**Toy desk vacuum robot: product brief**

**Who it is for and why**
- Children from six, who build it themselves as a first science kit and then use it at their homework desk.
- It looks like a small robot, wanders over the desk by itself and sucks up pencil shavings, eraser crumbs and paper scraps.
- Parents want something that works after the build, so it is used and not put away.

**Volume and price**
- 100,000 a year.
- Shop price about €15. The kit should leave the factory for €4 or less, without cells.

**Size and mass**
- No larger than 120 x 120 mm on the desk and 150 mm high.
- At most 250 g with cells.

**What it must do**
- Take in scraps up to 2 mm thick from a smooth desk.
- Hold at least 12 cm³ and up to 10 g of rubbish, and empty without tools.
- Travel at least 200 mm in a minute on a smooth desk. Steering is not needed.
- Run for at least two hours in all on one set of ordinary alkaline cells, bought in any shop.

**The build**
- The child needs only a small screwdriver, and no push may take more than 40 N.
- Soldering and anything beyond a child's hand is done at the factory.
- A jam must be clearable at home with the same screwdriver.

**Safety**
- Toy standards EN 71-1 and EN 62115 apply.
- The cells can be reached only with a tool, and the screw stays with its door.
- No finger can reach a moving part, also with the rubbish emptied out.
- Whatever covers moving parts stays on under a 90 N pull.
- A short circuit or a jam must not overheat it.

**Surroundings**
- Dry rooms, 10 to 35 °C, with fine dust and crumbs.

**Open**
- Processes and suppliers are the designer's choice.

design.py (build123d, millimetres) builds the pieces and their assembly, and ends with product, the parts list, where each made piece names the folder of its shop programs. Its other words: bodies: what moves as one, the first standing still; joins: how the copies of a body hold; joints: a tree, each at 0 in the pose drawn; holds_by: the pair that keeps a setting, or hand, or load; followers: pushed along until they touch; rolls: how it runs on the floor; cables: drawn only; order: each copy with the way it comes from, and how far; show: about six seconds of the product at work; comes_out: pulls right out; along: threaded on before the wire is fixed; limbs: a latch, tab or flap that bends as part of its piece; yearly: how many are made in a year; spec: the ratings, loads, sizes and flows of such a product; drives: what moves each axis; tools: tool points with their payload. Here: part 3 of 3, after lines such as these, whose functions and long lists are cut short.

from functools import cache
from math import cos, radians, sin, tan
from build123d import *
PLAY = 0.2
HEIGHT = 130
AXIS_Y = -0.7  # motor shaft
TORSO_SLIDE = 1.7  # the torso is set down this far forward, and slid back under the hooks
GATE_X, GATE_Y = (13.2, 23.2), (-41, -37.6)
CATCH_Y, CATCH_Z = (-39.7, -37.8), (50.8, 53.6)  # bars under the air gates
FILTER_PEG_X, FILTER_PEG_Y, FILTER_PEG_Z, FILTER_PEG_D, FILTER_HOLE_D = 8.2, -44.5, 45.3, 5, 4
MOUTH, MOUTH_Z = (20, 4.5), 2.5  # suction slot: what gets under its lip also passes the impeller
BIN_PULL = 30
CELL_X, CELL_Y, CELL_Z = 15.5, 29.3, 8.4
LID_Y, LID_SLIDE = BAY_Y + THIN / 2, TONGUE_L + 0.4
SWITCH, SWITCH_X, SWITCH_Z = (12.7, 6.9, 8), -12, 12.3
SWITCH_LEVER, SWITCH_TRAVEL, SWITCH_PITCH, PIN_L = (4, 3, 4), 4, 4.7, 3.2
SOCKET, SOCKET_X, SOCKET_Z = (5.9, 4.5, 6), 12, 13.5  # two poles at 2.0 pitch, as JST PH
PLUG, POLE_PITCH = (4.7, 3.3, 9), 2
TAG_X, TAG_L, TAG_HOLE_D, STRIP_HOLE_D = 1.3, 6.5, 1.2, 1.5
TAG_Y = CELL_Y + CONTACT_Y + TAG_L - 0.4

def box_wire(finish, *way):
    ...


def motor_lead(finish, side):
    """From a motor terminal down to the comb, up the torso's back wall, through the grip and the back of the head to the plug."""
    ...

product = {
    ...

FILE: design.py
    # One rail: 3 V from two AA cells in series, 0.55 A running; a stall draws 1.5 A and trips the fuse. Switch, plug and 26 AWG leads bear 2 A or more.
    # Cell plus - terminal - fuse - switch - socket - plug - red lead - motor - black lead - plug - socket - terminal - cell minus.
    # The switch is the only stop. There is no driver, brake, encoder or sensor.
    "cables": [
        box_wire("red pvc", ((SWITCH_X + SWITCH_PITCH + 0.4, TAG_Y - 0.4, SWITCH_Z + 0.5), (1, 0, 0.4)), ((SWITCH_X + SWITCH_PITCH + 5, TAG_Y - 0.4, SOCKET_Z + 0.2), (1, 0, 0)),
                 ((SOCKET_X - 7, TAG_Y - 0.4, SOCKET_Z + 0.2), (1, 0, 0)), ((SOCKET_X - POLE_PITCH / 2 - 0.25, TAG_Y + 0.9, SOCKET_Z), (1, 0.2, 0))),
        box_wire("black pvc", ((TAG_X + 0.2, TAG_Y - 0.9, CELL_Z - 0.4), (1, 0, 0)), ((SOCKET_X - 4, TAG_Y - 0.4, CELL_Z - 0.4), (1, 0, 0)),
                 ((SOCKET_X + POLE_PITCH / 2, TAG_Y + 0.7, SOCKET_Z - 0.25), (0, 0.2, 1))),
        motor_lead("red pvc", 1),
        motor_lead("black pvc", -1),
    ],
    "order": [
        {"put": ["Base-1"]},
        {"put": ["Right sole-1", "Left sole-1"], "from": [0, 0, -1], "travel": 25},
        {"group": "torso", "steps": [
            {"put": ["Torso-1"]},
            {"group": "motor", "steps": [
                {"put": ["Motor-1", "Motor shaft-1"]},
                {"put": ["Capacitor-1"], "from": [0, -1, 0], "travel": 15}]},
            {"put": ["@motor"], "from": [0, 0, 1], "travel": 55},
            {"put": ["Impeller-1"], "from": [0, 0, -1], "travel": 20},
            {"put": ["Eccentric-1"], "from": [0, 0, 1], "travel": 20}]},
        {"put": ["@torso"], "path": [[0, -TORSO_SLIDE, 0], [0, 0, 30]]},
        {"put": ["Screw-3", "Screw-4"], "from": [0, 0, -1], "travel": 50},
        {"put": ["Filter-1"], "path": [[0, 0, FILTER_PEG_Z - CATCH_Z[0] - PLAY], [0, -30, 0]]},
        {"group": "battery box", "steps": [
            {"put": ["Battery box-1"]},
            {"group": "bridge", "steps": [{"put": ["Bridge contact-1"]}, {"put": ["Cell spring-1"], "from": [0, 0, 1], "travel": 5}]},
            {"group": "minus terminal", "steps": [{"put": ["Terminal contact-2"]}, {"put": ["Cell spring-2"], "from": [0, 0, -1], "travel": 5}]},
            {"put": ["@bridge"], "from": [0, 1, 0], "travel": 20},
            {"put": ["@minus terminal"], "from": [0, 1, 0], "travel": 20},
            {"put": ["Terminal contact-1", "Socket-1"], "from": [0, 1, 0], "travel": 20},
            {"put": ["Fuse-1"], "from": [0, 1, 0], "travel": 20},
            {"put": ["Switch-1", "Switch lever-1"], "from": [0, 1, 0], "travel": 20},
            {"put": ["Switch cover-1"], "from": [0, 1, 0], "travel": 20},
            {"put": ["Screw-2"], "from": [0, -1, 0], "travel": 15},
            {"put": ["Cell-1", "Cell-2"], "from": [0, 1, 0], "travel": 20},
            {"group": "lid", "steps": [
                {"put": ["Battery lid-1"]},
                {"put": ["Retaining washer-1"], "from": [0, -1, 0], "travel": 5}]},
            {"put": ["@lid"], "path": [[0, 0, -LID_SLIDE], [0, 15, 0]]},
            {"put": ["Screw-1"], "from": [0, 1, 0], "travel": 12}]},
        {"put": ["@battery box"], "from": [0, 0, 1], "travel": 85},
        {"group": "head", "steps": [
            {"put": ["Head-1"]},
            {"put": ["Visor-1"], "from": [0, 0, -1], "travel": 45}]},
        {"put": ["@head"], "from": [0, 0, 1], "travel": 20},
        {"put": ["Plug-1"], "from": [0, 0, 1], "travel": 10},  # only now that the head covers the wheel
        {"put": ["Bin-1"], "from": [0, -1, 0], "travel": BIN_PULL},
    ],
    # It has no wheels: the eccentric rocks it on its leaning fins, and it creeps forward at 5 to 15 mm/s, unsteered, on a wide curve.
    "rolls": {"along": [0, -1, 0], "wheels": []},
    "show": [
        {"move": {"switch": SWITCH_TRAVEL}, "seconds": 0.5},
        {"move": {"fan": 3600, "roll": 25}, "seconds": 3, "steady": True},
        {"move": {"switch": 0}, "seconds": 0.5},
        {"move": {"bin": BIN_PULL}, "seconds": 1.2},
        {"move": {"bin": 0}, "seconds": 1},
    ],
    "spec": {
        "size": [100, 100, HEIGHT],
        "grams": 195,
        "volts": 3,
        "watts": 1.65,
        # Desk - nozzle - impeller - duct - bin - foam - slots and gates. The foam lies over every joint of the bin's rim, and its back shuts on the base.
        "flows": [{"of": "air", "bar": 0.0012, "in": [0, AXIS_Y, MOUTH_Z + 1], "out": [sum(GATE_X) / 2, -40.4, 56.3]}],
    },
}
